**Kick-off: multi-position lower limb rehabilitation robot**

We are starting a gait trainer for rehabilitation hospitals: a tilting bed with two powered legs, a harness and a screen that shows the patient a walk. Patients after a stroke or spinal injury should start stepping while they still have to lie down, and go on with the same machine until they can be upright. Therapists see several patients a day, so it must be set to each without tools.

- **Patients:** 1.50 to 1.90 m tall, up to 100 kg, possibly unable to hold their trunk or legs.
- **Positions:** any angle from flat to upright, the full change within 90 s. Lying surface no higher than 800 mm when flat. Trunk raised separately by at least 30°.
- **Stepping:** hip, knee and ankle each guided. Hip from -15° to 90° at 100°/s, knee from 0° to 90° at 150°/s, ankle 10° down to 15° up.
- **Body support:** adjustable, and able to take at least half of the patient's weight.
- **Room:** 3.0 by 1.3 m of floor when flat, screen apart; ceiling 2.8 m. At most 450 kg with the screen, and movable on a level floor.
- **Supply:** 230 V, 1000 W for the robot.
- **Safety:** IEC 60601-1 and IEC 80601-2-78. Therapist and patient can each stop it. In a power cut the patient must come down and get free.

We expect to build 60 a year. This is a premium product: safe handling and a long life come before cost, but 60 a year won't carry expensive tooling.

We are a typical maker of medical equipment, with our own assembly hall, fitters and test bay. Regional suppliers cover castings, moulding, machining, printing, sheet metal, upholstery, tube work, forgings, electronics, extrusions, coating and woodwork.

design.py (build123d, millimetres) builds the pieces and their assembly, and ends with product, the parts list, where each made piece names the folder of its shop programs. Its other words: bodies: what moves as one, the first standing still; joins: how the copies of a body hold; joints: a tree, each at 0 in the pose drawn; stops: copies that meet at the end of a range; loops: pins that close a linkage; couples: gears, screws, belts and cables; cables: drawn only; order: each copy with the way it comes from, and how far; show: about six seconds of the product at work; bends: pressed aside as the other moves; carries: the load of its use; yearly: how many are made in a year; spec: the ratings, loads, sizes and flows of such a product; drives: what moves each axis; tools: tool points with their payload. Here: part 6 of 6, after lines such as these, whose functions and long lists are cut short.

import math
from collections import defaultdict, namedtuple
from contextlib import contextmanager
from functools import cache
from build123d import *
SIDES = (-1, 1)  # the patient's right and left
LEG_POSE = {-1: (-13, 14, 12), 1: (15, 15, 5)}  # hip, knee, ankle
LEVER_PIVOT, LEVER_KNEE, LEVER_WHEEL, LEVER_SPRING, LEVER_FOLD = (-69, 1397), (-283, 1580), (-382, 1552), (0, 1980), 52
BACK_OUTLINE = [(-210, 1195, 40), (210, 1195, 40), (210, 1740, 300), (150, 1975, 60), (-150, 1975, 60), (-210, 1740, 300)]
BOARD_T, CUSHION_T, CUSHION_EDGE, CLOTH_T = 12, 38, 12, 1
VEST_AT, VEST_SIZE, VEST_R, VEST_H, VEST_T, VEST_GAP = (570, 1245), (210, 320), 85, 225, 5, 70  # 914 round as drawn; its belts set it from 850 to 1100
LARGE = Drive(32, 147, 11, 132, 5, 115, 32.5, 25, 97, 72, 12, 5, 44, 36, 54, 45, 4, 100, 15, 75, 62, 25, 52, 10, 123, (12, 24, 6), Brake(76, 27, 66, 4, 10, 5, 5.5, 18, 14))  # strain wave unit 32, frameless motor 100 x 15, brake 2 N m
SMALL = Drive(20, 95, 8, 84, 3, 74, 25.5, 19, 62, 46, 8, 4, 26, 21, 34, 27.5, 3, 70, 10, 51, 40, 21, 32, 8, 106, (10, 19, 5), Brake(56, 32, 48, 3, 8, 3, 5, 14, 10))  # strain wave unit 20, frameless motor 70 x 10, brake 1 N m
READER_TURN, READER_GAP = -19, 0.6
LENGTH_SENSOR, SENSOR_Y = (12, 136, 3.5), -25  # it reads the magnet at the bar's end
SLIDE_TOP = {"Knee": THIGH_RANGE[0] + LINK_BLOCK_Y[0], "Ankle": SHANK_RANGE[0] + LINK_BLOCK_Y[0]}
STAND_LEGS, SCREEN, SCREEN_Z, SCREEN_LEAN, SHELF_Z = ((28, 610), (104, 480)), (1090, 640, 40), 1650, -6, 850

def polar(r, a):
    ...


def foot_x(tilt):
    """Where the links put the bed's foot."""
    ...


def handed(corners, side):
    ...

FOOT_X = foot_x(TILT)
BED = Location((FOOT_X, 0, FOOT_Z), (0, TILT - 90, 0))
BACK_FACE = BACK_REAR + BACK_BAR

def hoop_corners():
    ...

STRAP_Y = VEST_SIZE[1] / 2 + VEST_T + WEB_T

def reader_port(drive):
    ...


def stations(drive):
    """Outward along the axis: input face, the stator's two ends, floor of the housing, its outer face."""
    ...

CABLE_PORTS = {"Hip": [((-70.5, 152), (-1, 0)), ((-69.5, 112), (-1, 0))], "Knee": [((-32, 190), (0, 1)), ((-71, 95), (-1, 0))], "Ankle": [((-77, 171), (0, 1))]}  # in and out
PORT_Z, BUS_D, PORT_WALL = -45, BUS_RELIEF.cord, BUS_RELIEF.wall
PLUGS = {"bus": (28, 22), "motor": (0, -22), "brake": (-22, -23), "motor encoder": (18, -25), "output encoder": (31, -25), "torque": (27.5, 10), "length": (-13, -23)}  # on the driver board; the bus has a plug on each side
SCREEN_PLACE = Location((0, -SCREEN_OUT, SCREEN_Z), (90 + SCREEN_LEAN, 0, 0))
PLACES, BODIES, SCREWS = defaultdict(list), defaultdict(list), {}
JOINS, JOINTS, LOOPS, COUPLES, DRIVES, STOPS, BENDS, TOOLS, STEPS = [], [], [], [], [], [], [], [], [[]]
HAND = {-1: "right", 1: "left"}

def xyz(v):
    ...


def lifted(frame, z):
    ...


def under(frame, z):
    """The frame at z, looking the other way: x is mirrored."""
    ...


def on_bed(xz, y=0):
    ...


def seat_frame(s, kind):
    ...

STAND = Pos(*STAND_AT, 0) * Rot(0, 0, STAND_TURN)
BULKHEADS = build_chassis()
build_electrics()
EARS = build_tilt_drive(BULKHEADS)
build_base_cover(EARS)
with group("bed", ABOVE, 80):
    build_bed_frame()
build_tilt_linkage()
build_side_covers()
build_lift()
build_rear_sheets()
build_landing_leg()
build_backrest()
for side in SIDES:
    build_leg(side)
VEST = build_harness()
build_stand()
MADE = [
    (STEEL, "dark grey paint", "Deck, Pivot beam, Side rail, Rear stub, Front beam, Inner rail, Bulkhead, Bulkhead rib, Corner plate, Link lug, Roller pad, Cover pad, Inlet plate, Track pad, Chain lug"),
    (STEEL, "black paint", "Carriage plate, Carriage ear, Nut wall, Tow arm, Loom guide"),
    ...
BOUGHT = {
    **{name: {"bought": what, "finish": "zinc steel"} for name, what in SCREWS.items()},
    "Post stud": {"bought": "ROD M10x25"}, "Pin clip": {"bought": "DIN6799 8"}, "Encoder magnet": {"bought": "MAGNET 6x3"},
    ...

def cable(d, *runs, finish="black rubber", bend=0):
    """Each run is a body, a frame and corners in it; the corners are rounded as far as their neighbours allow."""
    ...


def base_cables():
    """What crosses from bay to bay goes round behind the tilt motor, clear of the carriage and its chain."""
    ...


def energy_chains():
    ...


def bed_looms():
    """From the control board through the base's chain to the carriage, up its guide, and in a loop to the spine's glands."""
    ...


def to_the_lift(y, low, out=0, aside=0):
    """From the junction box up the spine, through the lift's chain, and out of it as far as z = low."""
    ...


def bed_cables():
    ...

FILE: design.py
def leg_cables(s):
    """The bus from driver to driver, and at each joint the leads of motor, brake, encoders and sensors."""
    hand, cables = HAND[s], []
    bodies = {"Hip": f"{hand} width", "Knee": f"{hand} thigh slide", "Ankle": f"{hand} shank slide"}
    drives = {"Hip": LARGE, "Knee": SMALL, "Ankle": SMALL}

    def run(kind, *corners):
        """In the left leg's coordinates, from the outer face of the joint's plate."""
        return (bodies[kind], lifted(seat_frame(s, kind), -drives[kind].plate), *handed(corners, s))

    def plug(kind, k):
        x, y = PLUGS["bus"]
        return [(k * x, drives[kind].driver_y + y, PORT_Z), (k * x, drives[kind].driver_y + y, -13.5)]

    def port(kind, k):
        """Straight through a strain relief bush, from outside."""
        (x, y), (i, j) = CABLE_PORTS[kind][k]
        return [(x + i * out, y + j * out, PORT_Z) for out in (42, 8, -11)]

    cables.append(cable(BUS_D, *to_the_lift(14 + s * 26, 845, aside=s * 7.5), ("lift", BED, (305, s * 250, 845)), run("Hip", (-115, 220, PORT_Z), *port("Hip", 0), *plug("Hip", -1))))
    # Between the bushes the loops are long enough for the longest thigh and shank, at both ends of hip and knee
    cables.append(cable(BUS_D, run("Hip", *plug("Hip", 1)[::-1], (-20, 112, PORT_Z), *port("Hip", 1)[::-1]),
                        run("Knee", (-185, 185, PORT_Z - 12), (-175, 115, PORT_Z - 20), (-110, 125, PORT_Z - 22), (-95, 250, PORT_Z - 15), (-32, 250, PORT_Z), *port("Knee", 0)[1:], *plug("Knee", -1))))
    cables.append(cable(BUS_D, run("Knee", *plug("Knee", 1)[::-1], (-20, 95, PORT_Z), *port("Knee", 1)[::-1]),
                        run("Ankle", (-135, 175, 22), (-80, 175, 26), (-77, 235, 20), (-77, 235, PORT_Z), *port("Ankle", 0)[1:], (-77, 130, PORT_Z), *plug("Ankle", -1))))
    for kind, drive in drives.items():
        _, _, _, floor, end = (z + drive.plate for z in stations(drive))
        frame, (port_x, port_y) = under(seat_frame(s, kind), -drive.plate), reader_port(drive)

        def lead(d, name, high, *corners):
            x, y = PLUGS[name]
            cables.append(cable(d, *corners, (bodies[kind], frame, (x, drive.driver_y + y, high), (x, drive.driver_y + y, 11.5)), bend=3.2 * d))

        def beside(angle, z):
            return (bodies[kind], frame, (*polar(drive.brake.d / 2, angle), -z), (*polar(drive.brake.d / 2 + 14, angle), -z))

        lead(5, "motor", -floor - 4.5, (bodies[kind], frame, (0, drive.motor / 2 - 4, -floor - 4.5)))
        lead(3, "brake", 14 - end, beside(115, end - 16))
        lead(3, "motor encoder", 16 - end, beside(70, end - drive.brake.length - 3))
        def from_inside(start, dx, dy, deep):
            return run(kind, (*start, drive.plate + 3), (port_x + dx, port_y + dy, drive.plate + 4), (port_x + dx, port_y + dy, -deep))

        reader = Vector(*polar(drive.flange / 2 + 10, 90 + READER_TURN)) + Vector(*polar(7, READER_TURN))
        lead(2.5, "output encoder", 28, from_inside((reader.X, reader.Y), 1, 0, 28))
        lead(2.5, "torque", 33, from_inside(polar(drive.flange / 2, 50), -0.5, -2, 33))
        if kind != "Hip":
            lead(2.5, "length", 22, from_inside((LENGTH_SENSOR[0] / 2, SLIDE_TOP[kind] + SENSOR_Y - LENGTH_SENSOR[1] + 5), -0.5, 2, 22))
    return cables


def other_cables():
    x, z = hoop_corners()[-1]
    return [
        cable(6, ("base", Location(), (-570, -300, 55), (-625, -300, 55), (-650, -300, 108), (-790, -300, 108), (-790, -330, 3), (1400, -330, 3), (1900, -650, 3), (2350, -500, 3)), ("base", STAND, (0, 130, 3), (0, 130, 200), (0, 50, 420), (0, 50, 1300), (120, 30, 1400)), ("base", STAND * SCREEN_PLACE, (120, -190, -70), (120, -190, 0))),
        cable(7, ("base", STAND * SCREEN_PLACE, (SCREEN[0] / 3, -200, 10), (410, -200, 10), (410, -400, 10)), ("base", STAND, (415, -120, 600), (540, -100, 4), (800, -100, 4))),
        cable(12, ("harness", BED, (x - 10, 8 - STRAP_Y, z - 45)), ("backrest", BED, (BACK_FACE + BOARD_T + CUSHION_T, -125, BACK_OUTLINE[3][1] - 20)), finish="black fabric"),
    ]


# Mains 230 V 10 A: inlet with two fuses, earth screw on the deck, two poles of the main switch, isolating transformer, both supplies and the back-up unit's charger.
# Battery: the back-up unit keeps it charged and apart from the 48 V rail. It changes over only when that rail falls under 44 V, and then feeds the logic too, for lowering in a power cut.
#   The main switch's third pole works the unit's remote off, so a machine that is switched off draws nothing from the battery.
# 48 V 12.5 A: servo supply; 4 mm2 to the safety relay's contactors. The controller keeps tilt and legs together within it, and both supplies within 800 W.
#   Braking energy goes through the tilt drive's chopper, on at 57 V, into the brake resistor; each driver board has a suppressor too.
#   Tilt motor, its brake and encoder: tilt drive, by a power and a signal cable.
#   Six leg motors: control board with a 10 A 58 V fuse for each leg, power loom, junction box, and down each leg a bus cable of 4 x 0.75 mm2 and a CAN pair,
#   on two pins a pole, from driver board to driver board. The drivers' peaks (13 A in a phase) come at low speed, where they draw little from the bus.
#   Each board feeds its motor, its 24 V brake, both encoders, the reducer's torque sensor and, at knee and ankle, the length sensor.
# 24 V 14.6 A: actuator supply, to the control board, where its return and that of the 48 V are bonded at one point.
#   Drives, 10 A fuse: drive supply cable of 4 x 1.5 mm2 to the safety relay and back; then a current-limited bridge each, signal loom, junction box and a lead each
#   to lift and backrest (3 A), harness (2.2 A) and width motor (0.22 A). The controller reads each current, and stops a drive that meets something.
#   Logic, 3 A fuse: controller, safety relay, tilt drive, pendant and load pin. In a power cut the back-up unit's 24 V lead feeds it through a diode.
#   Load pin: signal loom and control board. The harness actuator runs until the pin reads the set weight relief.
# Stops, two channels: the button on the spine, the one on the pendant and the patient's in each handle lie in series in the junction box; then signal loom, the control board's
#   watchdog relay, and the safety relay, which cuts the 48 V and the drives' 24 V. It stays off until the pendant's reset key is pressed.
# The bed tilts only while the therapist holds the pendant's enabling switch, whose two channels feed the tilt drive's safe torque off, and its up or down key.
#   Below 10 degrees it creeps at a quarter of its speed, and stops within 1 mm of the carriage's travel when the key is let go.
# With the drives cut, the release knob lifts the tilt motor's brake; the screw still locks itself, and the hand crank lowers the bed with 135 N at most.
#   The actuators have hand releases, and the buckles free the patient from the braked legs.
# From the tilt, the actuators' pulses and the leg lengths the controller keeps the feet off the base and the bed, and the backrest off the frame's cross bar.
#   Before the backrest rises, the harness runs to the top of its travel with its straps unclipped, and stops if the load pin feels one that isn't.
# CAN is one line from ankle to ankle: a pair of the signal loom for each leg, joined on the control board, with short stubs to controller and tilt drive.
#   Its only two terminators are on the free bus plugs of the ankle boards
# Junction box: 37 cores of the looms and 6 links of the stop circuit, on 48 terminals.
# The screen has a video cable and a mains cord of its own.
CABLES = [*base_cables(), *energy_chains(), *bed_looms(), *bed_cables(), *(c for side in SIDES for c in leg_cables(side)), *other_cables()]

STEP = [{f"{HAND[s]} {kind}": value - pose for s, phase in ((-1, first), (1, second)) for kind, value, pose in zip(("hip", "knee", "ankle"), phase, LEG_POSE[s])}
        for first, second in (((12, 58, 4), (2, 8, 6)), ((28, 8, 0), (-12, 14, 10)), ((2, 8, 6), (12, 58, 4)), ((-12, 14, 10), (28, 8, 0)))]

product = {
    "name": "Multi-position lower limb rehabilitation robot",
    "yearly": 60,
    "pieces": {**{name: {"folder": name.lower().replace(" ", "_"), "material": material, "finish": finish} for material, finish, names in MADE for name in names.split(", ")}, **BOUGHT},
    "bodies": dict(BODIES),
    "joins": JOINS,
    "joints": JOINTS,
    "stops": STOPS,
    "loops": LOOPS,
    "couples": COUPLES,
    "bends": BENDS,
    "drives": DRIVES,
    "tools": [*TOOLS, {"on": VEST, "at": xyz(on_bed((VEST_AT[0] + VEST_SIZE[0] / 2, VEST_AT[1] + VEST_H / 2))), "payload_kg": 100}],
    "cables": CABLES,
    "order": STEPS[0],
    "show": [{"move": {"landing leg": LEVER_FOLD, "carriage": foot_x(20) - FOOT_X, "lift": -100, "backrest rod": 60}, "seconds": 1.3},
             {"move": {"landing leg": 0, "carriage": foot_x(80) - FOOT_X, "lift": 0, "backrest rod": 0, "harness": -60, "left width": 20}, "seconds": 1.5},
             *({"move": pose, "seconds": 0.45} for pose in STEP * 2)],
    "carries": [{"on": ["Overhead frame-1"], "newtons": 1000}],
    "spec": {"grams": 350000, "volts": 230, "watts": 1000},  # the mass is an estimate: 315 kg for the robot and 35 kg for the screen on its cart
}
